**Kick-off: powered walking exoskeleton for gait training**

Rehabilitation clinics need a powered lower-limb exoskeleton, so that one therapist can train a patient to stand and walk where two now lift. The wearer balances on two forearm crutches, which we supply. The clinic owns the machine, refits it to several patients a day and pays for its repairs.

We are a small machine shop with an assembly bench. We plan 80 a year at a build cost near 25,000 dollars. Hard tooling may cost 15,000 dollars in all, and our deburring tumbler takes nothing longer than 300 mm.

**The wearer**
- Up to 100 kg, in their own shoes.
- Hip breadth 370 to 440 mm, hip to knee 385 to 475, knee to ankle 370 to 450, waist 850 to 1,000.
- Leg settings must be repeatable at the next visit.

**Performance**
- Rising from a chair takes 72 N m at each hip and 89 N m at each knee.
- Hips move from 15° back to 90° forward, knees from straight to 105°, at 130°/s or more.
- 48 V supply, 400 W, one hour per charge. Batteries change without tools.

**Limits**
- 23 kg with batteries, without crutches. This weight must reach the floor, not the wearer.
- With the legs parallel, nothing stands more than 100 mm outside the wearer's hips, so that the crutches swing freely.
- The therapist may push a handhold sideways with 300 N. The wearer's shin may press forward with 300 N.

**Safety and use**
- Loss of power, or the therapist's stop control, must not let the knees collapse.
- A 12 mm test finger must not reach moving joints.
- Design to IEC 80601-2-78.
- Indoors, on dry level floors. Whatever touches the patient must come off for washing.

---

**1. Standing up sizes the joints; walking sizes the mass**

Rising sets the torque: 72 N m per hip and 89 per knee, with both well bent. Sitting down returns about 100 kg × 9.81 × 0.4 m = 390 J, which needs somewhere to go. In swing I let the cuffs carry 10 kg of thigh and 6 kg of shank.

A rigid backpack and pelvis therefore join two legs outside the wearer's legs, ending in plates under the shoes. That takes the machine's weight to the floor.

I drive only hips and knees. A driven ankle would add two more drives of about 2.6 kg each. Instead, two 123 N/mm die springs stand 32 mm either side of the ankle axis: 2 × 123,000 × 0.032² = 252 N m/rad, or 4.4 N m per degree.

**2. A drive that lies along the leg**

The obvious drive is a flat motor and strain-wave reducer on the joint axis. My motor housing is 38 mm long and its brake 29. With a 12 mm pad, the 100 mm limit would leave 21 mm for reducer, bearings and walls. Four such reducers would also weigh on the price.

I choose a ball screw along the limb, with its motor on top and two rods to a 45 mm crank. The housing is 48 mm thick. Hip and knee share motor, brake, bearing block, motor housing, slider and screw foot, so one set of parts runs at 320 a year and the clinic's repairs need fewer spares.

The 1.4 N m motor peak on a 2 mm lead gives 2π × 1.4 × 0.9 / 0.002 = 3,960 N.

A screw aimed at the pivot would run into the thigh sleeve at the knee, and at the hip it would have to end above the crank and stand taller. I set it beside the pivot, 74 mm at the hip and 59 at the knee.

| Axis | Needed | Available |
|---|---|---|
| Hip | 72 N m | 18.6 mm × 3,960 N = 74 at full extension; limited to 100 from 12° back |
| Knee | 89 N m | 22.0 mm × 3,960 N = 87 when straight; limited to 100 from 5° |

The screw is rated at 5 kN static. The rods' side force on the hip's rail reaches 2.2 kN, with the brake holding at 95° of flexion, against 5.9 kN static. Each pivot turns in two sealed 6904 bearings. At 4,000 rpm the nut moves 133 mm/s, and the longest lever of 47 mm leaves 163°/s.

**3. Fitting many bodies without more motors**

Width, abduction, rotation and leg length are set by hand, since they stay fixed during a session.

- **Width:** two 7075 slides share a channel in the pelvis block. Two dowels 20 mm apart take the hip's 100 N m peak at 5 kN each, and the 164 N m that its brake can hold (47 mm × 3,490 N) at 8.2. Ticks 5 mm apart, read at the block's edge, mark every 10 mm of hip breadth, which couldn't be found again without them.
- **Abduction:** a sprung 8 mm pin, 45 mm from the axis, locks it. My allowance of 88 N m puts 2 kN on the pin.
- **Rotation:** an 8 mm ball lock pin passes through housing and strut.
- **Leg length:** 20 mm struts slide in 28 mm sleeves with at least 60 mm of overlap. At 100 N m the strut carries 129 MPa below its lower bush (100 N m / 778 mm³), and 211 at the brake's 164, against roughly 500 MPa yield in 7075. Ticks 10 mm apart make settings repeatable.

**4. Sitting down in a belt and two cuffs**

The trunk belt's lower front edge lies 163 mm ahead of the hip axis and 18 above it, at a radius of 164 mm. A level thigh cuff's front would sweep radii of about 149 to 192 and run into it. So the thigh band sweeps 90 mm down as it comes round the leg, and its top front edge moves out to 223 mm.

Pads are foam with a cloth face and peel off hook-and-loop patches for washing. Belts and leg straps are screwed on, so they mustn't touch the patient: ten sets of a knitted vest and four leg wraps are to come in the box, to lie under them and go into the wash. They aren't in the model yet.

**5. Knees that hold when everything is off**

Each motor has a 1 N m brake that closes without power. With screw friction it holds about 3,490 N, hence 135 N m at a knee bent to 90° and 115 at 105°. Free hips would save 0.7 kg, but the wearer could fold forward and fall, with only the therapist to steady the trunk. The hip's brake holds 34.8 mm × 3,490 N = 121 N m with the hip straight, but only 18.6 mm × 3,490 N = 65 at full extension; whether that stops a fold in mid-stride must be tested. If it doesn't, the hip needs a stronger brake.

The stop button cuts the motor supply and a separate rail for brakes and gate drivers. Motors that generate on the way down can't keep the brakes open.

**6. Fingers**

The knee crank carries a round guard inside a shroud. Under the hip, a slotted drum and a sprung shutter close most of the opening.

Beyond about 100° of hip flexion the crank's eye would leave the housing. At 95° the ball nut's lower end is 17.8 mm above the pivot, so a 29 mm spacer under the lower bumper ends flexion there: the bumper's top lies at 160 − 175.5 + 29 + 4 = 17.5 mm.

**7. Power and cables**

Two 48 V, 5 Ah packs stand beside the backpack, each under one thumb screw. A 15 ohm resistor on the aluminium frame takes the returned energy.

One 7 mm cable serves each hip drive. One 8 mm cable slides through an eye on each thigh and ends in a 14-contact plug at the knee, so a damaged cable can be unplugged there. A thin lead continues to the foot's force sensors.

**8. Making 80 a year**

- **Milled 7075:** pelvis block, slides, housing halves, cranks, ankle parts. It gives strength for the mass and needs no tools.
- **Folded 5052 sheet, 2 mm:** torso frame. A moulded shell would use up tooling money.
- **Turned:** struts, sleeves, motor housings, pins. Crank pins are hardened and ground as bearing races.
- **Moulded ABS:** only the motor caps. One mould for the hip and one for the knee suffice, as the half repeats four times per machine.
- **Printed:** battery cases, hand unit case, hip drum, small caps.
- **Cut flat:** cloth, foam, rubber. Back plate and shin shells are ABS sheet bent hot.
- **Too long for the tumbler:** frame, lid, footplates and knee housing halves have open edges broken on the mill.
- **Bought:** motors, screws, rails, bearings, brakes, springs, cells, connectors, buckles and crutches.

**9. Assembly and service**

1. Fit resistor, pelvis block and boards to the frame, then the top block.
2. Build each drive on its spine: rail, slider, screw, bearing block, screw foot, motor.
3. Pin rods and crank, press on the outer housing half, lay the drive's own wires, then press on the inner half and close the motor caps.
4. Add slides and knuckles, and hang the hip drives.
5. Slide in thigh struts, knee drives, shanks and feet.
6. Lay the remaining cables, fit the batteries and close the lid, then fit belts and back pads.

Motor caps come off with four screws. A foot leaves its leg after the dog screw, the clamp screw and the sensor plug are released and the lead's tie on the sleeve is cut.

**10. Check against the brief**

| Target | Verdict |
|---|---|
| Hip 72 N m | Met where rising needs it: at 90° the drive has 42.6 mm × 3,960 N = 169, limited to 100. The 74 at full extension leans on an assumed 90% screw efficiency |
| Knee 89 N m | Met: rising loads the knee when it is well bent, and at 90° the drive has 38.8 mm × 3,960 N = 154, limited to 100. The 87 when straight meets hardly any load |
| Speed 130°/s | Met at 48 V: 163 at the longest lever. Nearly empty packs, at 13 × 3 V = 39 V, leave about 132, so their cut-off must be set by a measurement under load |
| Hip 15° back, 90° forward | Met: 20 back and 95 forward; the cuff should reach the belt just past 100 |
| Knee 105° | Met: 120 |
| Hip breadth, leg lengths | Met: 360–455, 370–490 and 360–460 mm |
| Waist | Met: 750–1,160 mm |
| Own shoes | Not shown: a heel cup and ratchet binding hold them on a plate 110 mm wide, but the range of shoe sizes must be settled and tried |
| Repeatable leg settings | Met, by engraved scales on the struts and, for hip breadth, on the width slides |
| 23 kg | Missed: torso 4.2, batteries 3.1 and legs 2 × 10.0 give 27.3 kg, plus about 0.5 of wire. I see no cheap way to save 4.8 kg: would the buyer take 27.8, carried by the leg frame? |
| Weight to the floor | Met by the leg frame; balance with a wearer to be tested |
| 100 mm outside the hips | Met: 12 + 48 + 27 = 87 mm at the knee socket |
| 48 V, 400 W, one hour | Met with new packs: 480 Wh; at 400 / 480 = 83% of that they are due for replacement |
| Tool-free batteries | Met: one thumb screw and one plug each |
| 300 N on a handle | To be tested: all on one foot, 300 × 44 mm gives the rod 51 MPa, but it stands on a 2 mm lid with 4 mm bars behind, whose bending must be worked out. So must the hips: 300 N × 0.43 m = 129 N m, if one leg takes it all, exceeds my 88 for an abduction lock |
| 300 N at the shin | To be tested at the shell; with the push centred, the bracket's arm sees about 113 MPa (300 × 88 mm on 10 × 14 mm) |
| Knees hold without power | To be tested; the brake holds 91 N m at 120°, but only 77 when straight (22.0 mm × 3,490 N) |
| 12 mm finger | To be tested; the spacers end hip flexion at 95°, before the crank's eye leaves the housing at about 100 |
| IEC 80601-2-78 | To be tested, after a risk analysis that covers single faults |
| Washable contact parts | Not met yet: pads peel off, but the washable vest and wraps under belts and leg straps must still be added; the bindings need unscrewing, but touch only the shoe |
| 25,000 dollars | Not costed; shared drive parts, folded frame and two moulds serve it, but the whole parts list must be priced before release |
| 15,000 dollars of tooling | Not costed; two moulds serve it, and need a mould maker's quote |

Known weak spot: sealing is only sealed bearings, lapped covers and grommets, so the machine must stay dry.

The model that follows has no remedy for its mass, and the buyer's answer on that holds up its release.

design.py (build123d, millimetres) builds the pieces and their assembly, and ends with product, the parts list, where each made piece names the folder of its shop programs. Its other words: bodies: what moves as one, the first standing still; joins: how the copies of a body hold; joints: a tree, each at 0 in the pose drawn; stops: copies that meet at the end of a range; loops: pins that close a linkage; couples: gears, screws, belts and cables; followers: pushed along until they touch; springs: their two ends; order: each copy with the way it comes from, and how far; show: about six seconds of the product at work; stands: false if it is held, hung or bolted down; yearly: how many are made in a year; spec: the ratings, loads, sizes and flows of such a product; drives: what moves each axis; tools: tool points with their payload; balances: it walks, flies, swims or balances; harnesses: wires and cables with their ends, holds and runs, cut to length. Part 1 of 5:

FILE: design.py
"""Powered lower-limb gait-training exoskeleton: backpack, pelvis, and two legs with ball-screw drives at hip and knee.

x is forward and z up; the right leg is at -y. Pieces of a leg are drawn for the right one.
"""
import math
from collections import defaultdict, namedtuple
from contextlib import contextmanager
from functools import cache

from build123d import *


X, Y, Z = Vector(1, 0, 0), Vector(0, 1, 0), Vector(0, 0, 1)
# A bent strip: its plane, thickness, and the corners of its middle line as (u, v, radius, one edge, other edge).
Band = namedtuple("Band", "plane t rows")


def lining(band, t, wider=0, side=1):
    """The band that lies on the hollow side of another, or with side -1 on its outside."""
    spots, gap = [Vector(*row[:2]) for row in band.rows], side * (band.t + t) / 2
    ways = [(b - a).normalized() for a, b in zip(spots, spots[1:])]
    inward = [ways[0].cross(ways[1]).normalized().cross(way) for way in (ways[0], *ways, ways[-1])]
    moved = [spot + (a + b) * (gap / (1 + a.dot(b))) for spot, a, b in zip(spots, inward, inward[1:])]
    return Band(band.plane, t, [(p.X, p.Y, r and r - gap, low - wider, high + wider) for p, (*_, r, low, high) in zip(moved, band.rows)])


def strap(width, corners):
    """A band of webbing round a leg."""
    return Band(Plane.XY, WEBBING_T, [(u, v, r, -width / 2, width / 2) for u, v, r in corners])


def upholstery(band, foam, wider=0):
    """The foam and the cloth cover of a pad that clings to the hollow side of a band."""
    pad = lining(lining(band, TAPE_T), foam, wider)
    return pad, lining(pad, CLOTH_T)


# ---- Skeleton
THIGH, SHANK, ANKLE_HEIGHT = 440, 430, 100
HIP_WIDTH, HIP_PAD_T = 364, 12  # clear between two pads that stand higher than the cable clips
LEAN = 13  # of the backpack; the hip drives stand upright
POSE = {"R": dict(hip=27, knee=11, ankle=-3), "L": dict(hip=0.5, knee=14.5, ankle=11.5)}
HIP_RANGE, KNEE_RANGE, ANKLE_SWING, FOOT_ROLL = (-20, 95), (0, 120), 12, 2
WEARER_THIGH, WEARER_SHANK = 10, 6  # kg that the cuffs carry in swing, of a wearer of 100
ABDUCTION, ROTATION = (-4, 9), (-5, 30)  # outward is positive; at 10 and the least width the hip's motor cap would touch the battery shelf
WIDTH_RANGE, THIGH_RANGE, SHANK_RANGE = (360, 455), (370, 490), (360, 460)

# ---- Drives. screw: from pivot to screw axis; top: from pivot up to the bearing block; start: crank angle at full extension;
# skirt: how much further the motor cap reaches down the housing; ring: the seam under its dome; outer: the side, along y, that faces away from the wearer
Drive = namedtuple("Drive", "screw top rod start foot spine rail shaft cap skirt ring side_screws dowels sensor_lead outer")
HIP = Drive(74, 160, 110, 45, -175.5, -189, 165, 84, 120, 12, 78, (-32, -80, -135, -180), (-52, -167), 25, 1)
KNEE = Drive(59, 255, 196, 38, -142.5, -183, 130, 84, 120, 0, 78, (-20, -68, -120, -170), (-40, -150), 5, -1)
SCREW_LEAD = 2
KNEE_TILT = 9  # the knee drive leans forward of the thigh
HALF, FLOOR, CASE_EDGE, PANEL_T = 24, 21, 1.5, 1.8  # outer and inner face of a housing half, its edge radius, its wall beside the screw
CASE, SPINE_IN, RAIL_SEAT, SIDE_SCREW_X = 38, 29, 30, 33  # from the screw's axis
DOWEL_SLOT = 6, 5.05  # a half hangs on the spine's upper dowel; the lower one only clocks it, in a slot along the spine
BOSS_R, BOSS_FACE, LIP_D, SEAM = 26, 12.5, 32, -55
PIVOT_D, PIVOT_BEARING, PIVOT_BEARING_W = 20, 37, 9  # 6904
CRANK_R, CRANK_HALF, CRANK_EYE, CRANK_HUB, CRANK_POCKET = 45, 11.5, 11, 18, 19
TIGHT, SLIP = 0.03, 0.03  # reamers for press fits are so much under size, and those for the free ends of paired dowels so much over
PIVOT_SEAT, SHAFT_SEAT, NEEDLE_SEAT, PIN_SEAT = 36.99, PIVOT_D - TIGHT, 14 - TIGHT, 10 - TIGHT  # for the 6904, its shaft, the HK1015 and 10 mm pins
ROD_T, ROD_FACE, ROD_ELBOW = 6, 12.7, (38, 11)  # the elbow clears the pivot boss
SHAFT_COLLAR, NEEDLE_W, PIN_END_D, STOP_PIN_D = 2.5, 15, 8, 10
HIP_OVERRUN, HIP_STOP_ARM, KNEE_STOP_ARM = 3, 64, 42  # degrees past its range at which the hip meets its stop pin; the pins' levers
BLOCK_H, BLOCK_SCREW_X, SPINE_SCREW_Y, BUMPER_T, STOP_BOSS = 14, 18, 4.5, 4, 15.5
FLEXION_SPACER = 29  # lifts the hip's lower bumper, so that flexion ends at 95 degrees
BLOCK_EAR_T, EARTH_SCREW, TAG_T, TAG_REACH, TAG_L = 5, (-29, 13.5), 0.5, 5.5, 7  # the screens' solder tag lies under an ear of the bearing block
FOOT_H, FOOT_SCREW_Z, FOOT_DOWEL_X, FOOT_ARM_W = 13.5, -4.5, 12.5, 9
RAIL_PITCH, RAIL_TOP, CARRIAGE_TOP, CARRIAGE_HOLES = 25, -1, 17, (20, 20)  # size 12 miniature rail, long carriage
SLIDER_HALF, SLIDER_H, TRUNNION_D, NUT_THREAD = 12.5, 14, 7.96, 18
MOTOR_R, MOTOR_FLOOR, STATOR_Z, BELL_Z, MOTOR_TOP = 32.5, 21, 29, 46, 53
THRUST_Z, HUB_Z, ROTOR_Z, LOCK_NUT_Z, KEY_Z = (2, 10), 18, 27, 32, 25
MOTOR_FOOT = BLOCK_H + 0.6  # the motor housing stands on the thrust bearings, clear of their block
MOTOR_SCREWS, LEAD_X, BRAKE_H, BRAKE_PCD = (9, 15.5), -25.5, 29, 48
BRAKE_PLATE_R, BRAKE_RECESS_R, REGISTER = 27.5, 17, 0.8  # the brake centres in the end bell, and the sensor bridge in the brake
CAP_R, CAP_WALL, CAP_DOME, CAP_TIP, CAP_RIB_PITCH, CAP_SCREW_Z = 38, 2.2, 24, -46, 9, 19
TONGUE_ANGLE, TONGUE_R, TONGUE_DRAFT = 41, 12, 3  # half angle and radius of the tongue's point, whose edge is a land of about 0.9
SENSOR_D, SENSOR_H, SENSOR_CAP_T, SENSOR_SCREW_R = 22, 4, 5.5, 21.5
HIP_BOTTOM, DRUM_R, DRUM_SEAT, DRUM_WAY, DRUM_SCREW_Z = -55, 60, 7, 8.2, (-27, -41)
DRUM_SLOTS = [(34.8, 198, 208), (44.4, 192, 226), (54, 187, 236)]
SHUTTER_X, SHUTTER_T, SHUTTER_SCREW, SHUTTER_TRAVEL, SHOULDER = (39.5, 96), 6, (90, 19.4), 32, (4, 6.2)  # the shoulder of DIN 923 M3 screws
SHUTTER_SPRING_D, SHUTTER_SPRING_L, SHUTTER_SPRING_FREE, SHUTTER_GROOVE = 5, 44, 52, 4
HIP_OUTLINE = [(36, HIP.top + BLOCK_H), (36, 58, 12), (-26, 14, BOSS_R - 3), (-22, -20, 10), (8, HIP_BOTTOM, 30), (108, HIP_BOTTOM, 20), (112, -29), (112, HIP.top + BLOCK_H)]
# The front rim runs down onto the pivot's boss, and keeps fingers from the crank's arm
HIP_RIMS = [[(0, 180), (39, 180), (39, 96, 4), (47, 90, 4), (47, 78, 4), (39, 68, 4), (39, 56.4, 15), (3, 30.6, 3.2), (3, 23.5), (0, 23.5)],
            [(125, -29.2), (108.5, -29.2), (105, -52, 17), (81, -52, 3.2), (77, -43, 4), (66, -43, 4), (66, -70), (125, -70)]]
HIP_BOLTS, HIP_WIRE_HOLE, HIP_CLIP_TILT = [(41.5, 84), (71.5, -48.5)], (47, 112), 25
HIP_LEAD_WAY, LEAD_WAY_DEPTH = [(20, 37), (42, 54), (51.5, 76), (51.5, 100)], 1.2  # groove for the pivot sensor's lead
HIP_PAD = [(-26, 8, 22), (-19, -22, 15), (10, -51, 25), (99, -51, 20), (99, 50, 15), (34, 50, 15)]
HIP_PATCHES = [(30, -15), (55, 22), (85, -15)]
LEAD_HOLE, LEAD_BUSH_R = 12, 22.5  # for a grommet; from the knee pivot to the bush of its sensor lead
KNEE_BOLTS = [(82, 64), (14, 222)]

# ---- Thigh and shank
STRUT_D, STRUT_PLAY, STRUT_HOLLOW, SLEEVE_D, SLEEVE_L, OVERLAP, TICK_PITCH = 20, 0.06, 50, 28, 184, 60, 10
TICK_R, TICK_DEPTH = 1, 0.3
BRACKET_SEAT, BRACKET_SET_SCREW = 3, 16  # the seat lies on the strut's inner side, which is in compression in stance
THIGH_MOUTH, SHANK_MOUTH = 228, 243  # sleeve mouths, from the knee
COLLAR_H, COLLAR_SCREW_X, COLLAR_LUG, SLIT, DOG_D, GROOVE_FLOOR = 16, -25, 11, 4.2, 4, 7.7
SWIVEL_TOP, SWIVEL_END, SWIVEL_X, SWIVEL_Y = -56, -128.5, 22, 20  # rotation housing under the hip
STRUT_TOP, KEEPER_Z, UPPER_BUSH_Z, LOCK_Z, STOP_PIN_R, GUIDE_Z = -65, -71, -90, -97, 18, -100
STOP_PIN_SEAT = 4.99  # for a 5 m6 pin
# The rotation's ball lock pin goes right through housing and strut: 35 N m bend it with 140 MPa, and press the strut's hole with 66
LOCK_PIN_D, LOCK_PIN_TIP = 8, 8
BRACKET_Z, BRACKET_H, BRACKET_FACE, BAND_SCREW_X = -135.5, 11, 26.5, 15
LUG_Z, LUG_H, LUG_SCREW_X, LUG_SCREW_PITCH = (74, 195), 22, 24, 11
POD_X, POD_Z, POD_L, POD_W, POD_H, POD_AXIS, POD_WINDOW = 29, 135, 80, 27, 27, 13.5, 168
POD_R, POD_BORE, POD_CAP, POD_FLANGE = 12, 23, 6, (25, 3)  # the flange: its reach from the axis, and its thickness
POD_FLOOR, SOCKET_THREAD, SOCKET_FLATS, SOCKET_NOSE, SOCKET_BACK = 4, 18, 16.5, 4, 15  # size 3 push-pull socket for rear mounting
POD_SCREWS, KNEE_LEAD_HOLE, KNEE_CLIP = [(18.5, z) for z in (8, 34, 60)], (12, 108), (22, 58)
FLANGE_Z, FLANGE_H, FLANGE_W, FLANGE_FACE, FLANGE_BOLTS = -84, 50, 49, 18, (37, 32)
# The knee housing closes round the crank's guard as far as SHROUD_END, in degrees from the top, and its outer wall covers the crank pin's whole way.
# A lip on the guard follows the pin, and leaves a gap of under 8 mm with the knee fully bent
SHROUD_R, SHROUD_T, SHROUD_END, CHEEK_END, GUARD_LIP, GUARD_LIP_T, CRANK_COVER_T = 59.5, 2.5, 122, 172, 28, 4.5, 1
GUARD_R, CALF_Y, SHIN_X, SHIN_SCREW_PITCH, SHIN_STRAP_Z = 56, 88, 80, 14, (-51, -117)
FOOT_PLUG_D, FOOT_PLUG_ANGLE, FOOT_PLUG_Z, FOOT_PLUG_TIES = 11, 135, -161, (-118, -207)  # the foot lead's sealed M8 pair, tied behind the shank's sleeve
SHIN_PLATE, SHELL_SCREWS, STRAP_CLAMP_X = (30, 132, 5), (16, 100), -38
STRIP_PITCH, STRIP_W, STRIP_T, WEBBING_T = 42, 14, 3, 2  # the strips that clamp straps and belts
# Every pad is foam laminated with knit cloth, and peels off its hook-and-loop patches for washing
TAPE_T, CLOTH_T, PATCH = 1, 1, (16, 40)
LAP = WEBBING_T + 2 * TAPE_T  # from the inner end of a strap or belt to the outer, with loop and hook tape between them
# From the bracket the thigh cuff sweeps down both ways and laps lower, so that its front stays outside the trunk belt as the wearer sits and leans to rise.
CUFF_DROP, CUFF_EASE, CUFF_BLEND = 90, 8, 15  # how far it sinks; the corners of its edges, from the sweep's ends, and their radius
THIGH_BAND = Band(Plane.XY, 5, [(u, v, r, -27, 27) for u, v, r in [(-47, 29, 0), (99, 29, 69), (99, 114, 0)]])
THIGH_PAD, THIGH_COVER = upholstery(THIGH_BAND, 8, 5)
# The straps lap on the inside of the leg. With 55 of the lap left, the thigh's shuts on loops of 475 to 690 and the shin's on 370 to 515
THIGH_FLAP = strap(64, [(102.5, 98, 0), (102.5, 185, 68), (-81, 185, 68), (-81, 110, 0)])
THIGH_STRAP = strap(64, [(-27, 25.5, 0), (-81 - LAP, 25.5, 37), (-81 - LAP, 185 + LAP, 68 + LAP), (28, 185 + LAP, 0)])
SHIN_SHELL = Band(Plane.XY, 3, [(u, v, r, -76, 64) for u, v, r in [(10, -65, 0), (SHIN_X, -65, 48), (SHIN_X, 65, 48), (10, 65, 0)]])
SHIN_PAD, SHIN_COVER = upholstery(SHIN_SHELL, 6, 4)
SHIN_STRAP = strap(50, [(-54, 2, 0), (-54, 67.5, 60), (82.5, 67.5, 50.5), (82.5, -67.5, 50.5),
                        (-54 - LAP, -67.5, 62), (-54 - LAP, 67.5 + LAP, 60 + LAP), (28, 67.5 + LAP, 0)])

# ---- Ankle and foot, from the ankle's axis
LEVER_TOP, LEVER_W, LEVER_T, STRUT_SEAT, STRUT_SCREW_Z = 80, 28, 25, 40, 49
ANKLE_X, ANKLE_TOP, ANKLE_BASE, ANKLE_HALF, ANKLE_ROOM, ANKLE_WALL, COVER_T = 52, 30, -68.5, 16.3, 12.7, 4, 3
ROCKER_X, ROCKER_Z, SPRING_ARM, ADJUSTER_L, BALL_R, BALL_Z, SEAT_DROP = 39, (4.5, 16.5), 32, 20, 3, -2.5, 4.5
SPRING_D, SPRING_BORE, SPRING_FREE, SPRING_FLOOR, SPRING_RATE = 24.4, 12.7, 64, -63.5, 123  # ISO 10243 die springs for a 25 hole, N/mm
CUP_D, CUP_ANGLE, SEAT_TOP = 2 * BALL_R + 0.1, 118, 3.7  # the spring seat's drilled cup
COVER_SCREWS = [(s * x, z) for s in (-1, 1) for x, z in ((13.5, -50), (25, 26))]
ROLL_Y, ROLL_Z, ROLL_PIN, EAR_T, EAR_GAP = -1, -79, (6, 20), 6, 0.5  # the foot's hinge
SHOE_W, SHOE_T, SHOE_SCREWS, RUBBER_T = 28, 14, (76, 18), 4
FOOT_Y, FOOT_W, HEEL_X, TOE_X, TOE_L, TOE_SPRING, TOE_AXIS_Z = 73, 110, -68, 158, 64, 14, -20
SOLE, SENSOR_MAT, PLATE, TREAD = (-100, 5), (-95, 1), (-94, 8), (-86, 5)  # underside and thickness of each layer
CELL_X, HEEL_R, HEEL_CUP_H = (-25, 130), 42, 42
# The plate is whole from the forefoot to the root of its tab: the springs' 52 N m stress it with 100 MPa, 600 N on the stop with 180
PLATE_WINDOWS = [[(-4, -26, 10), (40, -14, 40), (108, -6, 8), (108, 25, 8), (62, 25, 6), (62, 47, 6), (-4, 40, 8)],
                 *[[(124, s * 21, 7), (153, s * 21, 7), (153, s * 47, 7), (124, s * 47, 7)] for s in (-1, 1)], [(-10, 19, 4), (-10, 37, 4), (-46, 30, 4), (-46, 19, 4)]]
SHOE_WINDOW, FOOT_CLIP_X, FOOT_CLIP_SPACER, FILM_HEAD_D = (50, 18, 6.5), 27.5, 5, 13.6
BINDING_X, BINDING_Y = 93, 33
BINDING = Band(Plane.YZ, 3, [(-42.5, 11.5, 0, 36, 70), (-14, 40, 20, 36, 92), (14, 40, 20, 36, 92), (49, 5, 25, 36, 104), (49, -84.5, 6, 56, 130), (24, -84.5, 0, 56, 130)])
BINDING_TAB = Band(Plane.YZ, 3, [(-24, -84.5, 0, 56, 130), (-49, -84.5, 6, 56, 130), (-49, 4, 0, 33, 104)])
LADDER = Band(Plane.YZ, 2, [(u, v, r, 41, 61) for u, v, r in [(-51.5, -28, 0), (-51.5, 11.7, 12), (-17, 46.2, 12), (-30, 92, 0)]])
LADDER_PITCH, LADDER_TOOTH = 4, 1

# ---- Pelvis and backpack, along the backpack from the hip's axis
STUB_Z, STUB_D, STUB_FLANGE, STUB_FLANGE_R, STUB_BOLTS, STUB_STOP_R = 25, 25, 7, 32.5, (28, 38), 24
STUB_HOLLOW = 36
KNUCKLE_L, KNUCKLE_R, EAR_Y, BUSH_FLANGE = 52, 31, (-21, -7), 1.5
# The abduction's plunger lies beside the barrel, toward the wearer's middle, and enters a steel bush in an arm of the stub: 88 N m put 2 kN on it
LOCK_ARM, LOCK_ARM_END, LOCK_LUG_R, LOCK_LUG_L, LOCK_BUSH = 45, 9.5, 11.5, 16, (8, 12, 10)
PELVIS_Z, PELVIS_H, PELVIS_W, PELVIS_FRONT, PELVIS_SCREW_X = 82.5, 81, 220, -151, -135
PELVIS_SCREW_Z, HORN_W = range(76, 179, 34), 22  # two horns carry the hips' torque up into the frame's full section
SLIDE_BACK, SLIDE_FACE, SLIDE_H, SLIDE_L, SLIDE_WEB, CLAMP_Y, EAR_BOLT_PITCH = -189, -165, 60, 222, 6, (62, 92), 44
# The slide's pockets: start and end, half height at each, corner radius, web. The hip's torque twists it, so its flanges thicken toward the ear
SLIDE_POCKETS = [(26, 112, 19.5, 24.5, 10.5, 2), (96, SLIDE_L - 3, 26, 26, 8, SLIDE_WEB)]
EAR_DOWEL_PITCH = 20  # two dowels take the hip's torque off the bolts
FRAME_FRONT, FRAME_BACK, FRAME_Y, FRAME_TOP, FRAME_T, FRAME_LIP, LID_T, TOP_T = -113, -183, 85, 528, 2, 63, 2, 12
LID_SCREW_Y, LID_SCREW_Z, FRAME_CLIP_Y = 70, (140, 267, 394), 102
GROMMET_X, GROMMET_Z, GROMMET_HOLE, TOP_HOLES = -165, (144, 176), 16, [(-140, -50), (-160, -18), (-160, 18), (-140, 50)]
# Strain relief bushings: hole, across its flats, head, its height, length, cord
THIN_GRIP, THICK_GRIP, GRIP_PANEL = (8, 7.3, 11, 4.8, 12, 3.8), (12, 10.8, 15, 6.4, 16, 6), 1.6
HIP_GRIP = 12.7, 11.4, 15.7, 6.6, 16.5, 7.2
TOP_GRIPS = THICK_GRIP, THIN_GRIP, THIN_GRIP, THICK_GRIP
AMPLIFIER, POWER_BOARD, CONTROLLER, BOARD_T, BOARD_INSET, STANDOFF = (60, 90), (122, 70), (122, 64), 1.6, 4.5, 6
AMPLIFIER_Y, AMPLIFIER_Z, POWER_Z, CONTROLLER_Z = 31.5, {"knee": 177, "hip": 273}, 363, 474
DIODE_PAD_Z, POWER_WINDOW_Z = POWER_Z + 27.5, POWER_Z - 10  # the frame cools the power board's ideal diodes through a thermal pad, above its window
RESISTOR_Z, RESISTOR_FEET, RESISTOR_TAG, RESISTOR_AXIS = 420, [(-19.85, -10.7), (19.85, 10.7)], 35, 7.5  # 50 W housed resistor
LINK_D, LINK_X, LINK_LUG = 6, (-6, -24), 0.8  # the thermal link, from the screw that holds it against the resistor
BATTERY, BATTERY_X, BATTERY_Z, BATTERY_WALL, BATTERY_LID = (74, 52, 300), -153, 224, 2.5, 3
BATTERY_SCREWS, BATTERY_PLUG_X, LATCH_X, LATCH_Y, CELLS, CELLS_Z = (60, 286), 18, -7, 108, (67, 37, 262), 12.5
BATTERY_ROOF, LATCH_BUSH = 8, (6.2, 10, 5)
SHELF_T, SHELF_LIP, SHELF_SCREW_X, SHELF_SCREW_Z = 6, 3, 15, 204
HANDLE_D, HANDLE_R, HANDLE_OUT, HANDLE_L, HANDLE_Y, HANDLE_Z = 14, 22, 44, 155, 52, 335
HANDLE_BAR_T, SOCKET_SCREW_PITCH = 4, 25
STOP_Z, SWITCH_Z, HOLDER_SCREWS, HAND_UNIT, HOLDER_SLOPE = 420, 382, [(s * 20, HANDLE_Z + HANDLE_L) for s in (-1, 1)], (60, 96, 28), 20
HOLDER_T, HOLDER_W, HOLDER_L, LIP_W, LIP_H = 1.5, 64, 70, 24, 10  # the side lips
# Both belts and the shoulder webbing are bolted to the frame, through the back plate, under six clamp strips
SHOULDER_Y, ANCHOR_Z, SEAT_FLAP, BUCKLE_FLOOR, WEBBING_W = 68, {"trunk": 121, "chest": 220, "shoulder": 474}, (92, 100), 2, 25
BACK_X, SEAT_FLAP_AT = FRAME_FRONT + WEBBING_T, [(-50, 16), (50, 16)]
BACK_PLATE = Band(Plane.XY, 2, [(-40, -161, 0, 84, 262), (-71, -161, 30, 84, 290), (BACK_X + 1, -122, 30, 70, 400),
                                (BACK_X + 1, 122, 30, 70, 400), (-71, 161, 30, 84, 290), (-40, 161, 0, 84, 262)])
BACK_PAD, BACK_COVER = upholstery(BACK_PLATE, 10)
BACK_PATCHES = [(y, z) for y in (-96, 0, 96) for z in (110, 290, 460)]
BACK_CREST = [(-108, 390), (108, 390), (108, 508, 30), (-108, 508, 30)]
BELT_LAP, BELT_TAPE, BELT_TAPE_Z = 60, 100, {"Trunk": 108, "Chest": 228}  # the outer end's reach past the middle; width and height of the tapes


def belt(back, front_x, radius, front):
    """Runs behind the back plate, and opens in front. back and front: its lower and upper edge there.
    The inner end goes on half way round the far corner, so that it shuts on girths of 750 to 1160."""
    rear = [(u, v, r, *back) for u, v, r, *_ in lining(BACK_PLATE, WEBBING_T, side=-1).rows[1:-1]]
    side, over, inner = rear[-1][1], front_x + LAP, radius - LAP
    reach = inner * math.tan(math.radians(22.5))
    bend, tip = side - radius + reach, (reach + 1) * math.sqrt(0.5)
    return Band(Plane.XY, WEBBING_T, [(front_x - tip, bend + tip, 0, *front), (front_x, bend, inner, *front), (front_x, -side, radius, *front), *rear,
                                      (over, side, radius, *front), (over, -BELT_LAP, 0, *front)])


TRUNK_BELT, CHEST_BELT = belt((84, 158), 163, 90, (18, 165)), belt((182, 258), 173, 110, (172, 292))
SHOULDER_STRAP = Band(Plane.XZ, 3, [(-84, 608, 0, -22, 22), (15, 646, 130, -28, 28), (153, 571, 60, -28, 28), (153, 455, 60, -28, 28), (84, 403, 0, -20, 20)])
OVER_SHOULDER = [Vector(*row[:2]) for row in lining(SHOULDER_STRAP, WEBBING_T + 2 * BUCKLE_FLOOR, side=-1).rows]


def webbing(x, start, end, onward):
    """From its anchor up the back at x, then through the buckle on an end of the shoulder strap."""
    way = (onward - end).normalized()
    bend, tail = end + way * ((x - end.X) / way.X), end + way * 62
    return Band(Plane.XZ, WEBBING_T, [(u, v, r, -WEBBING_W / 2, WEBBING_W / 2) for u, v, r in [(x, start, 0), (bend.X, bend.Y, 8), (tail.X, tail.Y, 0)]])


UPPER_WEBBING = webbing(FRAME_FRONT + WEBBING_T / 2, ANCHOR_Z["shoulder"] - 35, *OVER_SHOULDER[:2])
LOWER_WEBBING = webbing(BACK_X + BACK_PLATE.t + WEBBING_T / 2, ANCHOR_Z["chest"] - 35, *OVER_SHOULDER[:-3:-1])
RING_TAB = Band(Plane.XZ, 1, [(u, v, r, -w, w) for u, v, r, w in [
    (-21, 0.5, 0, 18.8), (-4, 0.5, 2, 18.8), (0, 4.5, 2, 18.8), (5, 4.5, 2, 18.8), (9, 0.5, 2, 18.8), (18, 0.5, 0, 15)]])
CHEST_STRAP_Z, CHEST_STRAP_L = 522, 68

# ---- Nets on the boards' sockets, from pin 1
BUS_PINS = ["+48V", "SWITCHED", "CANH", "GND", "PERMIT", "CANL"]
SENSOR_PINS = ["+5V", "GND", "A", "B"]
DRIVE_PINS = ["U", "GND", "BRAKE_FEED", "V", "BRAKE", "GND", "W", "TOE", "HEEL", *SENSOR_PINS, "+3V3"]  # power and the screens in one row, signals in the other
CONTROL_PINS = ["+5V", "GND", "CANH", "CANL", "RUN", "LEVEL", "DUMP_LEVEL"]
LID_PINS = ["KEY", "SWITCHED", "SWITCHED", "ARMED"]
HAND_PINS = ["+5V", "GND", "TX", "RX"]
STEP_PINS = ["STEP", "GND"]
RESISTOR_PINS = ["DUMP_FEED", "DUMP"]

# ---- Crutches: tip on the floor, and a point that the shaft aims at
CRUTCH_GRIP, CRUTCH_ARM, CRUTCH_BEND = 915, 265, 10
CRUTCH_JACK = -16, 0, CRUTCH_GRIP - 32
CRUTCHES = {"R": ((627, -540, 9.5), (272, -345, 829)), "L": ((279, 450, 5), (47, 335, 1135))}

# ---- Metric fasteners: coarse pitch, clearance hole, and heads as (diameter, height, key)
PITCH = {2.5: 0.45, 3: 0.5, 4: 0.7, 5: 0.8, 6: 1, 8: 1.25}
CLEAR = {2.5: 2.9, 3: 3.4, 4: 4.5, 5: 5.5, 6: 6.6, 8: 9}
HEADS = {"ISO4762": {3: (5.5, 3, 2.5), 6: (10, 6, 5), 8: (13, 8, 6)},
         "ISO7380": {2.5: (4.7, 1.3, 1.5), 3: (5.7, 1.65, 2), 4: (7.6, 2.2, 2.5), 5: (9.5, 2.75, 3), 6: (10.5, 3.3, 4)},
         "ISO10642": {3: (6.72, 1.86, 2), 4: (8.96, 2.48, 2.5), 5: (11.2, 3.1, 3), 6: (13.44, 3.72, 4), 8: (17.92, 4.96, 5)}}
CLINCH_HOLE, STANDOFF_HOLE, CLIP_SCREW, CLIP_LEGS, CLIP_SPACER = 5.4, 4.2, 12, 2.4, 10
GUIDE_EYE, GUIDE_BORE, GUIDE_D, GUIDE_L, GUIDE_FOOT = (-17, 15), 14, 25, 14, (8, 6)  # of the leg cable on the thigh

# ---- Sizes that follow from those above
sin, cos = (lambda a: math.sin(math.radians(a))), (lambda a: math.cos(math.radians(a)))
HIP_Y = HIP_WIDTH / 2 + HIP_PAD_T + HALF
HIP_Z = ANKLE_HEIGHT + SHANK * cos(POSE["R"]["ankle"]) + THIGH * cos(POSE["R"]["hip"] - LEAN)
JOG = CRANK_HALF + FLANGE_FACE  # the shank runs this far inside the thigh
WIDTH_TRAVEL = [(w - HIP_WIDTH) / 2 for w in WIDTH_RANGE]
HIP_BACK = -HIP.screw - CASE
KNUCKLE_X = HIP_BACK - STUB_FLANGE - BUSH_FLANGE
STUB_L = STUB_FLANGE + KNUCKLE_L + 2 * BUSH_FLANGE + 0.1
HIP_PIN = HIP.start - HIP_RANGE[0] + LEAN  # crank pins, from straight up along their links
KNEE_PIN = KNEE.start + KNEE_TILT
THIGH_STRUT_L = THIGH_RANGE[1] - THIGH_MOUTH + OVERLAP + STRUT_TOP
SHANK_STRUT_L = SHANK_RANGE[1] - SHANK_MOUTH + OVERLAP - LEVER_TOP + STRUT_SEAT
CUP_DEPTH = SEAT_TOP - SEAT_DROP + BALL_R / sin(CUP_ANGLE / 2)
SHIN_PLATE_X = SHIN_X + SHIN_SHELL.t / 2 + WEBBING_T
PELVIS_TOP, LID_X, PLATE_TOP = PELVIS_Z + PELVIS_H / 2, FRAME_BACK - LID_T, sum(PLATE)
FOOT_CLIP = Vector(-FOOT_CLIP_X, ROLL_Y + SHOE_W / 2, PLATE_TOP + SHOE_T / 2)
FILM_HEAD = FOOT_CLIP.X - CLIP_SCREW, FOOT_CLIP.Y + FOOT_CLIP_SPACER + 3.2 - FOOT_Y  # under the clip's loop
FRAME = Band(Plane.XY, FRAME_T, [(u, v, r, PELVIS_TOP - PELVIS_H, FRAME_TOP) for u, v, r in [
    (FRAME_BACK + FRAME_T / 2, -FRAME_LIP, 0),
    *[(u, s * (FRAME_Y - FRAME_T / 2), 1.5 * FRAME_T) for s in (-1, 1) for u in (FRAME_FRONT - FRAME_T / 2, FRAME_BACK + FRAME_T / 2)[::s]],
    (FRAME_BACK + FRAME_T / 2, FRAME_LIP, 0)]])


# ======== Sketch and feature helpers
def turned(point, angle):
    """A point of a side view, turned from +z toward +x; a corner radius is kept."""
    x, z, *radius = point
    return (x * cos(angle) + z * sin(angle), z * cos(angle) - x * sin(angle), *radius)


def on_thigh(*point):
    """A point given along the thigh from the knee, in the knee drive's own frame."""
    return turned(point, -KNEE_TILT)


def at(point, normal=Z, x_dir=None):
    """A place whose z points along normal."""
    normal = Vector(normal)
    return Plane(Vector(point), x_dir or (Y if abs(normal.X) > 0.99 else X if abs(normal.X) < 1e-6 else Z), normal).location


def on_side(y, points):
    """Places on a side face, looking away from the middle plane."""
    return [at((x, y, z), Y * math.copysign(1, y)) for x, z in points]


def radial(r, z, angles):
    return [at((r * cos(a), r * sin(a), z), (cos(a), sin(a), 0), Z) for a in angles]


def grid(width, height):
    return [(u * width / 2, v * height / 2) for u in (-1, 1) for v in (-1, 1)]


def corner(before, point, after, radius):
    """Start, middle and end of the arc that rounds a corner."""
    a, b = (before - point).normalized(), (after - point).normalized()
    half = math.acos(a.dot(b)) / 2
    reach = radius / math.tan(half)
    return point + a * reach, point + (a + b).normalized() * (radius / math.sin(half) - radius), point + b * reach


def outline(points):
    """A face from corners (x, y) or (x, y, radius)."""
    spots = [Vector(*p[:2]) for p in points]
    arcs = [corner(spots[k - 1], s, spots[(k + 1) % len(spots)], p[2]) if p[2:] and p[2] else (s,) for k, (s, p) in enumerate(zip(spots, points))]
    edges = []
    for arc, following in zip(arcs, arcs[1:] + arcs[:1]):
        if len(arc) == 3:
            edges.append(Edge.make_three_point_arc(*arc))
        if (arc[-1] - following[0]).length > 1e-6:
            edges.append(Edge.make_line(arc[-1], following[0]))
    face = Face(Wire(edges))
    return face if face.normal_at().Z > 0 else -face


def both_sides(points):
    """Half an outline and its mirror image across x = 0."""
    return [*points, *[(-p[0], *p[1:]) for p in reversed(points)]]


def sector(radius, start, end):
    """A slice of a side view about its origin, between two angles from +z toward +x."""
    arc = [turned((0, radius), angle) for angle in (end, (start + end) / 2, start)]
    return Face(Wire([Edge.make_line((0, 0), arc[0]), Edge.make_three_point_arc(*arc), Edge.make_line(arc[2], (0, 0))]))


def inside_corners(sketch):
    """The sharp corners of a sketch that a cutter has to leave round."""
    found = []
    for face in sketch.faces():
        for vertex in face.vertices():
            spot = Vector(vertex)
            ways = [e.tangent_at(t) * (1 - 2 * t) for e in face.edges() for t in (0, 1) if (e.position_at(t) - spot).length < 1e-5]
            if (between := ways[0] + ways[1]).length > 0.05 and not face.is_inside(spot + between.normalized() * 0.05):
                found.append(vertex)
    return found


def spun(profile):
    """A solid of revolution about z from corners (r, z) or (r, z, radius)."""
    return Solid.revolve(Plane.XZ * outline(profile), 360, Axis.Z)


def cut_holes(places, profile):
    tool = spun([(0, profile[0][1]), *profile])
    add([place * tool for place in places], mode=Mode.SUBTRACT)


def drilled(places, d, depth, lead=0.0, point=False):
    """Holes down from each place, with a 45 degree lead-in or countersink, and a flat end or the drill's point."""
    mouth = [(d / 2 + lead, 0), (d / 2, -lead)] if lead else [(d / 2, 0)]
    cut_holes(places, [*mouth, (d / 2, -depth), (0, -depth - 0.3 * d * point)])


def countersunk(places, size, depth):
    drilled(places, CLEAR[size], depth, (HEADS["ISO10642"][size][0] - CLEAR[size]) / 2)


def tapped(places, size, depth):
    """Blind threads, with the tap drill three pitches deeper."""
    core, end = round(size - PITCH[size], 2 if size < 3 else 1) / 2, depth + 3 * PITCH[size]
    cut_holes(places, [(size / 2, 0), (size / 2, -depth), (core, -depth), (core, -end), (0, -end - 0.6 * core)])


def reamed(places, d, depth, lead=0.3):
    """Blind H7 holes that end in the smaller drill's point."""
    core = d / 2 - (0.1 if d <= 13 else 0.25)
    cut_holes(places, [(d / 2 + lead, 0), (d / 2, -lead), (d / 2, -depth), (core, -depth), (0, -depth - 0.6 * core)])


def flats(band):
    """Start and end of each straight stretch of a band, in its plane."""
    spots = [Vector(*row[:2]) for row in band.rows]
    arcs = [(spots[0],), *[corner(*spots[k - 1:k + 2], band.rows[k][2]) for k in range(1, len(spots) - 1)], (spots[-1],)]
    return [(a[-1], b[0]) for a, b in zip(arcs, arcs[1:])]


def strip(band, end_radius=0):
    """The flats and bends of a band, as solids."""
    solids, stretches = [], flats(band)
    for k, (start, end) in enumerate(stretches):
        (*_, a0, a1), (*_, radius, b0, b1) = band.rows[k:k + 2]
        way, length, last = (end - start).normalized(), (end - start).length, k == len(stretches) - 1
        across = way.cross(Z)
        first_r, last_r = end_radius * (k == 0), end_radius * last
        face = outline([(0, a0, first_r), (length, b0, last_r), (length, b1, last_r), (0, a1, first_r)])
        solids.append(Solid.extrude(Plane(start - across * band.t / 2, way, across) * face, across * band.t))
        if not last:
            onward = (stretches[k + 1][1] - stretches[k + 1][0]).normalized()
            axis = way.cross(onward).normalized()
            section = Face(Wire.make_polygon([end + across * s * band.t / 2 + Z * w for s, w in ((-1, b0), (1, b0), (1, b1), (-1, b1))]))
            solids.append(Solid.revolve(section, way.get_angle(onward), Axis(end + axis.cross(way) * radius, axis)))
    return [band.plane * solid for solid in solids]


def make_band(band, end_radius=0):
    with BuildPart() as part:
        add(strip(band, end_radius))
    return part.part


def sweep_lines(band):
    """Where a piece of the thigh cuff sinks: its middle line through the first bend and on to a second, if it has one; and the line that its edges follow in the flat."""
    bend = Edge.make_three_point_arc(*corner(*[Vector(*row[:2]) for row in band.rows[:3]], band.rows[1][2]))
    path = Wire([bend, *[Edge.make_line(*stretch) for stretch in flats(band)[1:-1]]])
    with BuildLine() as edge:
        FilletPolyline((0, 0), (CUFF_EASE, 0), (path.length - CUFF_EASE, -CUFF_DROP), (path.length, -CUFF_DROP), radius=CUFF_BLEND)
    return path, edge.wire()


def swept_strip(band, end_radius=0, steps=48):
    """The flats and bends of a piece of the thigh cuff, as solids. Its edges stay square to the sheet."""
    (path, edge), (low, high) = sweep_lines(band), band.rows[0][3:]
    sections, level = [], 1 + len(path.edges())
    for spot in (edge @ (k / steps) for k in range(steps + 1)):
        centre, across = path @ (spot.X / path.length) + Z * spot.Y, (path % (spot.X / path.length)).cross(Z)
        sections.append(Wire.make_polygon([centre + across * s * band.t + Z * w for s, w in ((-1, low), (1, low), (1, high), (-1, high))]))
    sweep, solids = Solid.make_loft(sections), strip(band, end_radius)
    tall = strip(band._replace(rows=[(*row[:3], low - CUFF_DROP - 1, high + 1) for row in band.rows]))
    return [solids[0], *[solid & sweep for solid in tall[1:level]], *[Pos(0, 0, -CUFF_DROP) * solid for solid in solids[level:]]]


def tape(band, first, last, before, after, side, edges=None):
    """Tape on a strap, round its corners from first to last and so far along the flats before and after them: hooks inside (1), loops outside (-1)."""
    (start, into), (out_of, end) = flats(band)[first - 1], flats(band)[last]
    start, end = into + (start - into).normalized() * before, out_of + (end - out_of).normalized() * after
    corners = [(start.X, start.Y, 0), *[row[:3] for row in band.rows[first:last + 1]], (end.X, end.Y, 0)]
    return lining(band._replace(rows=[(*spot, *(edges or band.rows[0][3:])) for spot in corners]), TAPE_T, side=side)


def belt_tape_edges(name):
    return BELT_TAPE_Z[name] - BELT_TAPE / 2, BELT_TAPE_Z[name] + BELT_TAPE / 2


TAPES = {"Shin loop tape": tape(SHIN_STRAP, 1, 2, 5, 1, -1), "Shin hook tape": tape(SHIN_STRAP, 5, 5, 2, 22, 1),
         "Thigh loop tape": tape(THIGH_FLAP, 1, 2, 2, 7, -1, (-25, 25)), "Thigh hook tape": tape(THIGH_STRAP, 2, 2, 2, 41, 1, (-25, 25)),
         "Trunk loop tape": tape(TRUNK_BELT, 1, 2, 1, 80, -1, belt_tape_edges("Trunk")), "Chest loop tape": tape(CHEST_BELT, 1, 2, 1, 50, -1, belt_tape_edges("Chest"))}


def make_round(profile):
    with BuildPart() as part:
        with BuildSketch(Plane.XZ):
            add(outline(profile))
        revolve(axis=Axis.Z)
    return part.part


def make_ring(bore, outside, height, z=0):
    return make_round([(bore / 2, z), (outside / 2, z), (outside / 2, z + height), (bore / 2, z + height)])


def make_flat(width, height, radius, t):
    with BuildPart() as part:
        with BuildSketch():
            RectangleRounded(width, height, radius)
        extrude(amount=t)
    return part.part


def strip_screws(place):
    """The two screws of a clamp strip that lies at place."""
    return [place * Pos(s * STRIP_PITCH / 2, 0, STRIP_T) for s in (-1, 1)]


def left_hand(part):
    with BuildPart() as left:
        add(mirror(part, Plane.XZ, mode=Mode.PRIVATE))
    return left.part


# ======== Drive cartridge: z along the screw from the bearing block's underside, +x toward the rail
BLOCK_SIDE_SCREWS = [(s * BLOCK_SCREW_X, BLOCK_H / 2) for s in (-1, 1)]
CAP_ANGLES, BELL_ANGLES, BELL_SCREW_Z = (30, 150, 210, 330), (0, 120, 240), (BELL_Z + MOTOR_TOP) / 2


def spine_screws(x, z):
    return [at((x, s * SPINE_SCREW_Y, z), X) for s in (-1, 1)]


def motor_screws(z):
    return [at((x, y, z)) for x, y in grid(2 * MOTOR_SCREWS[0], 2 * MOTOR_SCREWS[1])]


def brake_screws(z):
    return [at((BRAKE_PCD / 2 * cos(a + 60), BRAKE_PCD / 2 * sin(a + 60), z)) for a in BELL_ANGLES]


def rail_screws(drive, x):
    count = (drive.rail - 10) // RAIL_PITCH + 1
    return [at((x, 0, RAIL_TOP - drive.rail / 2 + (k - (count - 1) / 2) * RAIL_PITCH), -X) for k in range(count)]


def carriage_screws(x):
    return [at((x, y, z), -X) for z, y in grid(*CARRIAGE_HOLES)]


def make_spine(drive):
    """The housing's back wall: it carries the rail and both ends of the screw."""
    with BuildPart() as spine:
        with BuildSketch(Plane.XY.offset(drive.spine)):
            add(outline([(SPINE_IN, -FLOOR), (CASE, -FLOOR), (CASE, FLOOR), (SPINE_IN, FLOOR)]))
            with Locations((SPINE_IN, 0)):
                Rectangle(2 * (RAIL_SEAT - SPINE_IN), 12.1, mode=Mode.SUBTRACT)  # seat of the size 12 rail
        extrude(amount=BLOCK_H - drive.spine)
        with BuildSketch(Plane.YZ.offset(SPINE_IN)):  # pockets between the screws
            heights = sorted([2, *drive.side_screws, *drive.dowels] + [STUB_Z - HIP.top + s * STUB_BOLTS[1] / 2 for s in (-1, 1) if drive is HIP])
            for low, high in zip(heights, heights[1:]):
                if high - low > 25:
                    with Locations((-13.5, (low + high) / 2), (13.5, (low + high) / 2)):
                        SlotOverall(high - low - 12, 10, rotation=90)
        extrude(amount=CASE - SPINE_IN - 2, mode=Mode.SUBTRACT)
        drilled(rail_screws(drive, RAIL_SEAT), 3, CASE - RAIL_SEAT)
        drilled(spine_screws(CASE, BLOCK_H / 2) + spine_screws(CASE, drive.foot + FOOT_SCREW_Z), CLEAR[4], CASE - SPINE_IN)
        for y in (-FLOOR, FLOOR):
            tapped(on_side(y, [(SIDE_SCREW_X, z) for z in drive.side_screws]), 4, 8.5)
            reamed(on_side(y, [(SIDE_SCREW_X, z) for z in drive.dowels]), 5, 7)
        if drive is HIP:
            drilled([at((CASE, y, STUB_Z - HIP.top + z), X) for y, z in grid(*STUB_BOLTS)], 6, CASE - SPINE_IN)
    return spine.part


def make_hip_spine():
    return make_spine(HIP)


def make_knee_spine():
    return make_spine(KNEE)


def make_bearing_block():
    with BuildPart() as block:
        with BuildSketch():
            add(outline([(SPINE_IN, -FLOOR), (SPINE_IN, FLOOR), (-34.8, FLOOR), (-34.8, 6), (-20, 6, 4.5), (-20, -6, 4.5), (-34.8, -6), (-34.8, -FLOOR)]))
        extrude(amount=BLOCK_H)  # the notch is the leads' way down
        with Locations((-BLOCK_SCREW_X - 5, 0)):
            Box(CASE, 2 * FLOOR, BLOCK_H - BLOCK_EAR_T, align=(Align.MAX, Align.CENTER, Align.MIN), mode=Mode.SUBTRACT)
        Cylinder(12, STOP_BOSS, align=(Align.CENTER, Align.CENTER, Align.MAX))  # carries the upper bumper
        drilled([at((0, 0, BLOCK_H))], 26, BLOCK_H - THRUST_Z[0], 0.5)  # H7 for a pair of 7000 bearings
        drilled([at((0, 0, BLOCK_H))], 18, BLOCK_H + STOP_BOSS)
        drilled([*motor_screws(BLOCK_H), at((*EARTH_SCREW, BLOCK_H))], 4, BLOCK_H)
        tapped(spine_screws(SPINE_IN, BLOCK_H / 2), 4, 8.5)
        for y in (-FLOOR, FLOOR):
            tapped(on_side(y, BLOCK_SIDE_SCREWS), 4, 10.5)
    return block.part


def make_screw_foot():
    """The stop in flexion. Its arms are dowelled into both housing walls, which take the nut's 3960 N; that leaves 2.8 kN on each screw."""
    with BuildPart() as foot:
        with BuildSketch() as plan:
            add(outline([(SPINE_IN, -9), (SPINE_IN, 9), (FOOT_DOWEL_X, 9), (FOOT_DOWEL_X, 12), (-12, 12, 11), (-12, -12, 11), (FOOT_DOWEL_X, -12), (FOOT_DOWEL_X, -9)]))
            with Locations((FOOT_DOWEL_X, 0)):
                Rectangle(FOOT_ARM_W, 2 * FLOOR)
            fillet(inside_corners(plan.sketch_local), 2.2)
        extrude(amount=-FOOT_H)
        drilled([at((0, 0, 0))], 16, 5.5, 0.3)  # H7 for the floating 688 bearing
        drilled([at((0, 0, 0))], 12, FOOT_H)
        tapped(spine_screws(SPINE_IN, FOOT_SCREW_Z), 4, 8.5)
        for y in (-FLOOR, FLOOR):
            reamed(on_side(y, [(FOOT_DOWEL_X, -FOOT_H / 2)]), 5, 7)
    return foot.part

def make_bumper():
    return make_ring(14, 24, BUMPER_T)


def make_flexion_spacer():
    """Stands under the hip's lower bumper, and ends flexion before the crank's eye leaves the housing."""
    return make_ring(14, 24, FLEXION_SPACER)


def make_slider():
    """Takes the ball nut's M18 x 1 nose between two trunnions, and sits on the middle of the carriage, so that the rods' side force doesn't tilt it."""
    with BuildPart() as slider:
        with Locations((CARRIAGE_TOP, 0, 0)):
            Box(CARRIAGE_TOP + 13, 2 * SLIDER_HALF, SLIDER_H, align=(Align.MAX, Align.CENTER, Align.CENTER))
            Box(3, 2 * SLIDER_HALF, CARRIAGE_HOLES[0] + 7, align=(Align.MAX, Align.CENTER, Align.CENTER))
        Cylinder(TRUNNION_D / 2, 2 * (ROD_FACE + ROD_T + 0.3), rotation=(90, 0, 0))
        ends = slider.edges().group_by(Axis.Y)
        chamfer(ends[0] + ends[-1], 0.4)
        drilled([at((0, 0, SLIDER_H / 2))], NUT_THREAD, SLIDER_H)
        drilled(carriage_screws(CARRIAGE_TOP - 3), 3.2, 3)
    return slider.part


def make_rod(drive):
    """From the crank pin at the origin, along x to the trunnion."""
    along, off = ROD_ELBOW
    with BuildPart() as rod:
        with BuildSketch() as plan:
            add(outline([(0, -5.5), (along, off - 5.5, 60), (drive.rod, -4.5), (drive.rod, 4.5), (along, off + 5.5, 70), (0, 5.5)]))
            Circle(9)
            with Locations((drive.rod, 0)):
                Circle(8)
            fillet(inside_corners(plan.sketch_local), 7)
        extrude(amount=ROD_T / 2, both=True)
        drilled([at((0, 0, ROD_T / 2))], PIN_END_D - TIGHT, ROD_T, 0.3)
        drilled([at((drive.rod, 0, ROD_T / 2))], PIN_SEAT, ROD_T, 0.3)
    return rod.part


def make_hip_rod():
    return make_rod(HIP)


def make_knee_rod():
    return make_rod(KNEE)


def stepped_pin(d, shoulder, end_d, end):
    half = [(0, end), (end_d / 2 - 0.4, end), (end_d / 2, end - 0.4), (end_d / 2, shoulder), (d / 2 - 0.2, shoulder), (d / 2, shoulder - 0.2)]
    return make_round([*half, *[(r, -z) for r, z in reversed(half)]])


def make_crank_pin(stock=0):
    """The needle bearing's race; both rods are pressed on up to its shoulders. stock is left on the diameters for grinding."""
    return stepped_pin(10 + stock, ROD_FACE, PIN_END_D + 0.01 + stock, ROD_FACE + ROD_T)


def make_extension_stop():
    """Stands between the housing's halves, in the crank's way"""
    return stepped_pin(STOP_PIN_D, FLOOR - 0.05, PIN_END_D - 0.02, HALF)


def make_motor_housing():
    """Centred on the upper thrust bearing, whose outer ring it clamps. The stator is bonded in 60 H7 + 0.05."""
    with BuildPart() as housing:
        with BuildSketch(Plane.XZ):
            add(outline([(10.5, HUB_Z), (13.01, HUB_Z), (13.01, MOTOR_FOOT + 0.5), (13.5, MOTOR_FOOT), (MOTOR_R - 1, MOTOR_FOOT), (MOTOR_R, MOTOR_FOOT + 1),
                         (MOTOR_R, MOTOR_TOP), (31, MOTOR_TOP), (30.5, MOTOR_TOP - 0.5), (30.5, BELL_Z), (30.025, BELL_Z), (30.025, STATOR_Z),
                         (29, STATOR_Z), (29, MOTOR_FLOOR + 2), (24, MOTOR_FLOOR + 2), (24, MOTOR_FLOOR), (10.5, MOTOR_FLOOR)]))
        revolve(axis=Axis.Z)
        countersunk(motor_screws(MOTOR_FLOOR), 4, MOTOR_FLOOR - BLOCK_H)
        drilled([Rot(0, 0, a) * Pos(LEAD_X + 1.5, 0, MOTOR_FLOOR + 2) for a in range(0, 360, 90)], 9, 9)  # one takes the leads
        tapped(radial(MOTOR_R, CAP_SCREW_Z, CAP_ANGLES), 3, 5.5)
        drilled(radial(MOTOR_R, BELL_SCREW_Z, BELL_ANGLES), CLEAR[3], 3)
    return housing.part


def make_end_bell():
    """Closes the motor, and centres the brake."""
    with BuildPart() as bell:
        with BuildSketch(Plane.XZ):
            add(outline([(8, MOTOR_TOP - REGISTER), (BRAKE_RECESS_R, MOTOR_TOP - REGISTER), (BRAKE_RECESS_R, MOTOR_TOP), (BRAKE_PLATE_R + 0.03, MOTOR_TOP),
                         (BRAKE_PLATE_R + 0.03, MOTOR_TOP + REGISTER), (BRAKE_PLATE_R + 0.33, MOTOR_TOP + REGISTER + 0.3), (30.47, MOTOR_TOP + REGISTER + 0.3),
                         (30.47, BELL_Z + 0.3), (30.17, BELL_Z), (20, BELL_Z), (20, MOTOR_TOP - 2.5), (8, MOTOR_TOP - 2.5)]))
        revolve(axis=Axis.Z)
        drilled(brake_screws(MOTOR_TOP), 3, MOTOR_TOP - BELL_Z)
        drilled([Rot(0, 0, a) * place for a in (-40, -18, 18, 40) for place in brake_screws(MOTOR_TOP)], 6.5, MOTOR_TOP - BELL_Z)  # to lighten it
        tapped(radial(30.47, BELL_SCREW_Z, BELL_ANGLES), 3, 5)
    return bell.part


def make_rotor_hub():
    with BuildPart() as hub:
        with BuildSketch(Plane.XZ):
            add(outline([(5.3, HUB_Z), (7.5, HUB_Z), (9, HUB_Z + 1.5), (9, ROTOR_Z - 3), (18, ROTOR_Z - 3), (18, ROTOR_Z), (16.48, ROTOR_Z), (16.48, ROTOR_Z + 13.5),
                         (15.98, ROTOR_Z + 14), (14, ROTOR_Z + 14), (14, LOCK_NUT_Z), (5, LOCK_NUT_Z), (5, HUB_Z + 0.3)]))
        revolve(axis=Axis.Z)
        Box(6.4, 3, 2 * MOTOR_TOP, align=(Align.MIN, Align.CENTER, Align.CENTER), mode=Mode.SUBTRACT)  # DIN 6885 keyway, 3 wide
    return hub.part


def make_sensor_bridge():
    """Holds the motor's angle sensor over the magnet on the screw's end. It is metal, as the brake's screws bear on its flange."""
    spigot, seat = BRAKE_RECESS_R - 0.03, SENSOR_D / 2 + 0.1
    with BuildPart() as bridge:
        with BuildSketch(Plane.XZ):
            add(outline([(10, 0.1 - REGISTER), (spigot - 0.2, 0.1 - REGISTER), (spigot, 0.3 - REGISTER), (spigot, 0), (27.2, 0), (27.2, 2),
                         (12.5, 2), (12.5, 10), (seat + 0.3, 10), (seat, 9.7), (seat, 6), (10, 6)]))
        revolve(axis=Axis.Z)
        drilled(brake_screws(2), CLEAR[3], 2)
    return bridge.part


def below_cap_parting():
    """The parting of a cap's mould steps up over the housing, with 3 degrees of draft."""
    face = Plane.YZ.offset(-99) * outline([(0, 199), (0, BLOCK_H + 1.5), (HALF + 0.2, BLOCK_H + 0.2), (HALF + 0.2, -99), (-99, -99), (-99, 199)])
    return Solid.extrude(face, X * 198)


def cap_moulding(drive):
    """Half of a ribbed dome, with a pointed tongue down the side of the housing."""
    inner, skirt, tip = CAP_R - CAP_WALL, -8 - drive.skirt, CAP_TIP - drive.skirt
    wall = outline([(0, drive.cap), (CAP_R - 5, drive.cap - 1.5, CAP_DOME), (CAP_R, drive.cap - 35, 100), (CAP_R, skirt, 70), (HALF - 1, tip), (HALF - 3, tip + 2),
                    (inner, skirt + 0.5, 68), (inner, drive.cap - 35, 98), (inner - 4.8, drive.cap - 1.4 - CAP_WALL, CAP_DOME - CAP_WALL), (0, drive.cap - CAP_WALL)])
    grooves = {**dict.fromkeys(range(skirt + 5, drive.ring - 4, CAP_RIB_PITCH), 0.6), drive.ring: 0.9}
    centres = [(wall.intersect(Edge.make_line((0, z), (2 * CAP_R, z))).edge().bounding_box().max.X + 2 - depth, z) for z, depth in grooves.items()]
    with BuildPart() as cap:
        with BuildSketch(Plane.XZ):
            add(wall)
            with Locations(*centres):
                Circle(2, mode=Mode.SUBTRACT)
            for z in (CAP_SCREW_Z - 2.6, CAP_SCREW_Z + 2.6, BELL_Z - 3):  # ribs bear on the motor, two of them beside the screws
                add(outline([(MOTOR_R, z - 0.5), (inner + 0.5, z - 0.85), (inner + 0.5, z + 0.85), (MOTOR_R, z + 0.5)]))
        revolve(axis=Axis.Z, revolution_arc=180)
        with BuildSketch():  # the leads' way past them
            Circle(inner - 0.15)
            Rectangle(2 * CAP_R, 16, mode=Mode.INTERSECT)
        extrude(amount=BELL_Z, mode=Mode.SUBTRACT)
        with BuildSketch(Plane.XZ.offset(-HALF)):  # the land round the tongue's point
            flank = CAP_R / math.tan(math.radians(TONGUE_ANGLE))
            with Locations((0, tip - 1)):
                add(outline([(0, 0, TONGUE_R), *both_sides([(CAP_R, flank), (CAP_R, 0)])]))
        extrude(amount=HALF - CAP_R, taper=-TONGUE_DRAFT, mode=Mode.SUBTRACT)
        add(below_cap_parting(), mode=Mode.SUBTRACT)
    return cap.part


def make_motor_cap(drive):
    with BuildPart() as cap:
        add(cap_moulding(drive))
        drilled(radial(CAP_R, CAP_SCREW_Z, CAP_ANGLES[:2]), CLEAR[3], 3)
    return cap.part


def make_hip_motor_cap():
    return make_motor_cap(HIP)


def make_knee_motor_cap():
    return make_motor_cap(KNEE)


# ======== Drive housings: origin on the pivot, +x toward the screw
SHROUD_START = 101
KNEE_OUTLINE = [(21, 269), (21, 229, 8), on_thigh(20, THIGH_MOUTH, 3), on_thigh(20, 210), on_thigh(14.5, 204), on_thigh(14.5, 52, 20),
                (-14, 21.9), (0, 0), turned((0, SHROUD_R), SHROUD_START), turned((-48, SHROUD_R, 30), SHROUD_START), (97, 71.8), (97, 269)]
KNEE_RIMS = [[(24, 280), (24, 216, 5), (7, 216, 4), (3, 225.5, 3.2), on_thigh(23, 225, 3.2), on_thigh(23, 210), on_thigh(0, 210), (-30, 280)],
             [on_thigh(0, 85.3), on_thigh(17.5, 85.3), on_thigh(17.5, 183.7), on_thigh(0, 183.7)],
             [(110, 71.8), (76, 71.8, 5), (76, 52, 6), turned((-49, SHROUD_R - SHROUD_T, 20), SHROUD_START),
              turned((0, SHROUD_R - SHROUD_T), SHROUD_START), turned((0, 110), SHROUD_START)],
             # behind the knee, from the pivot's boss up to the sleeve's end: it keeps fingers from the extension stop
             [(-7, 24), (-4.5, 24), (-4.5, 32, 3.2), *[on_thigh(x, THIGH_MOUTH - SLEEVE_L - 1) for x in (10, 0)]]]
KNEE_POCKET = [(28, 97, 10.5), (84, 97, 10.5), (50, 28, 10.5), (28, 28, 10.5)]
STOP_PINS = {HIP: turned((SWIVEL_X + STOP_PIN_D / 2, -HIP_STOP_ARM), HIP_RANGE[0] - HIP_OVERRUN - LEAN),
             KNEE: turned((-CRANK_EYE - STOP_PIN_D / 2, KNEE_STOP_ARM), KNEE.start + KNEE_RANGE[0])}
LUG_SCREWS = [on_thigh(LUG_SCREW_X, z + s * LUG_SCREW_PITCH / 2) for z in LUG_Z for s in (-1, 1)]


def on_cartridge(drive, points):
    return [(drive.screw + x, drive.top + z) for x, z in points]


def spine_dowels(drive):
    return on_cartridge(drive, [(SIDE_SCREW_X, z) for z in drive.dowels])


def sensor_screws(angle):
    return [turned((0, SENSOR_SCREW_R), angle + a) for a in (60, 180, 300)]


def shutter_screws():
    return [at((SHUTTER_SCREW[0], s * SHUTTER_SCREW[1], HIP_BOTTOM), -Z) for s in (-1, 1)]
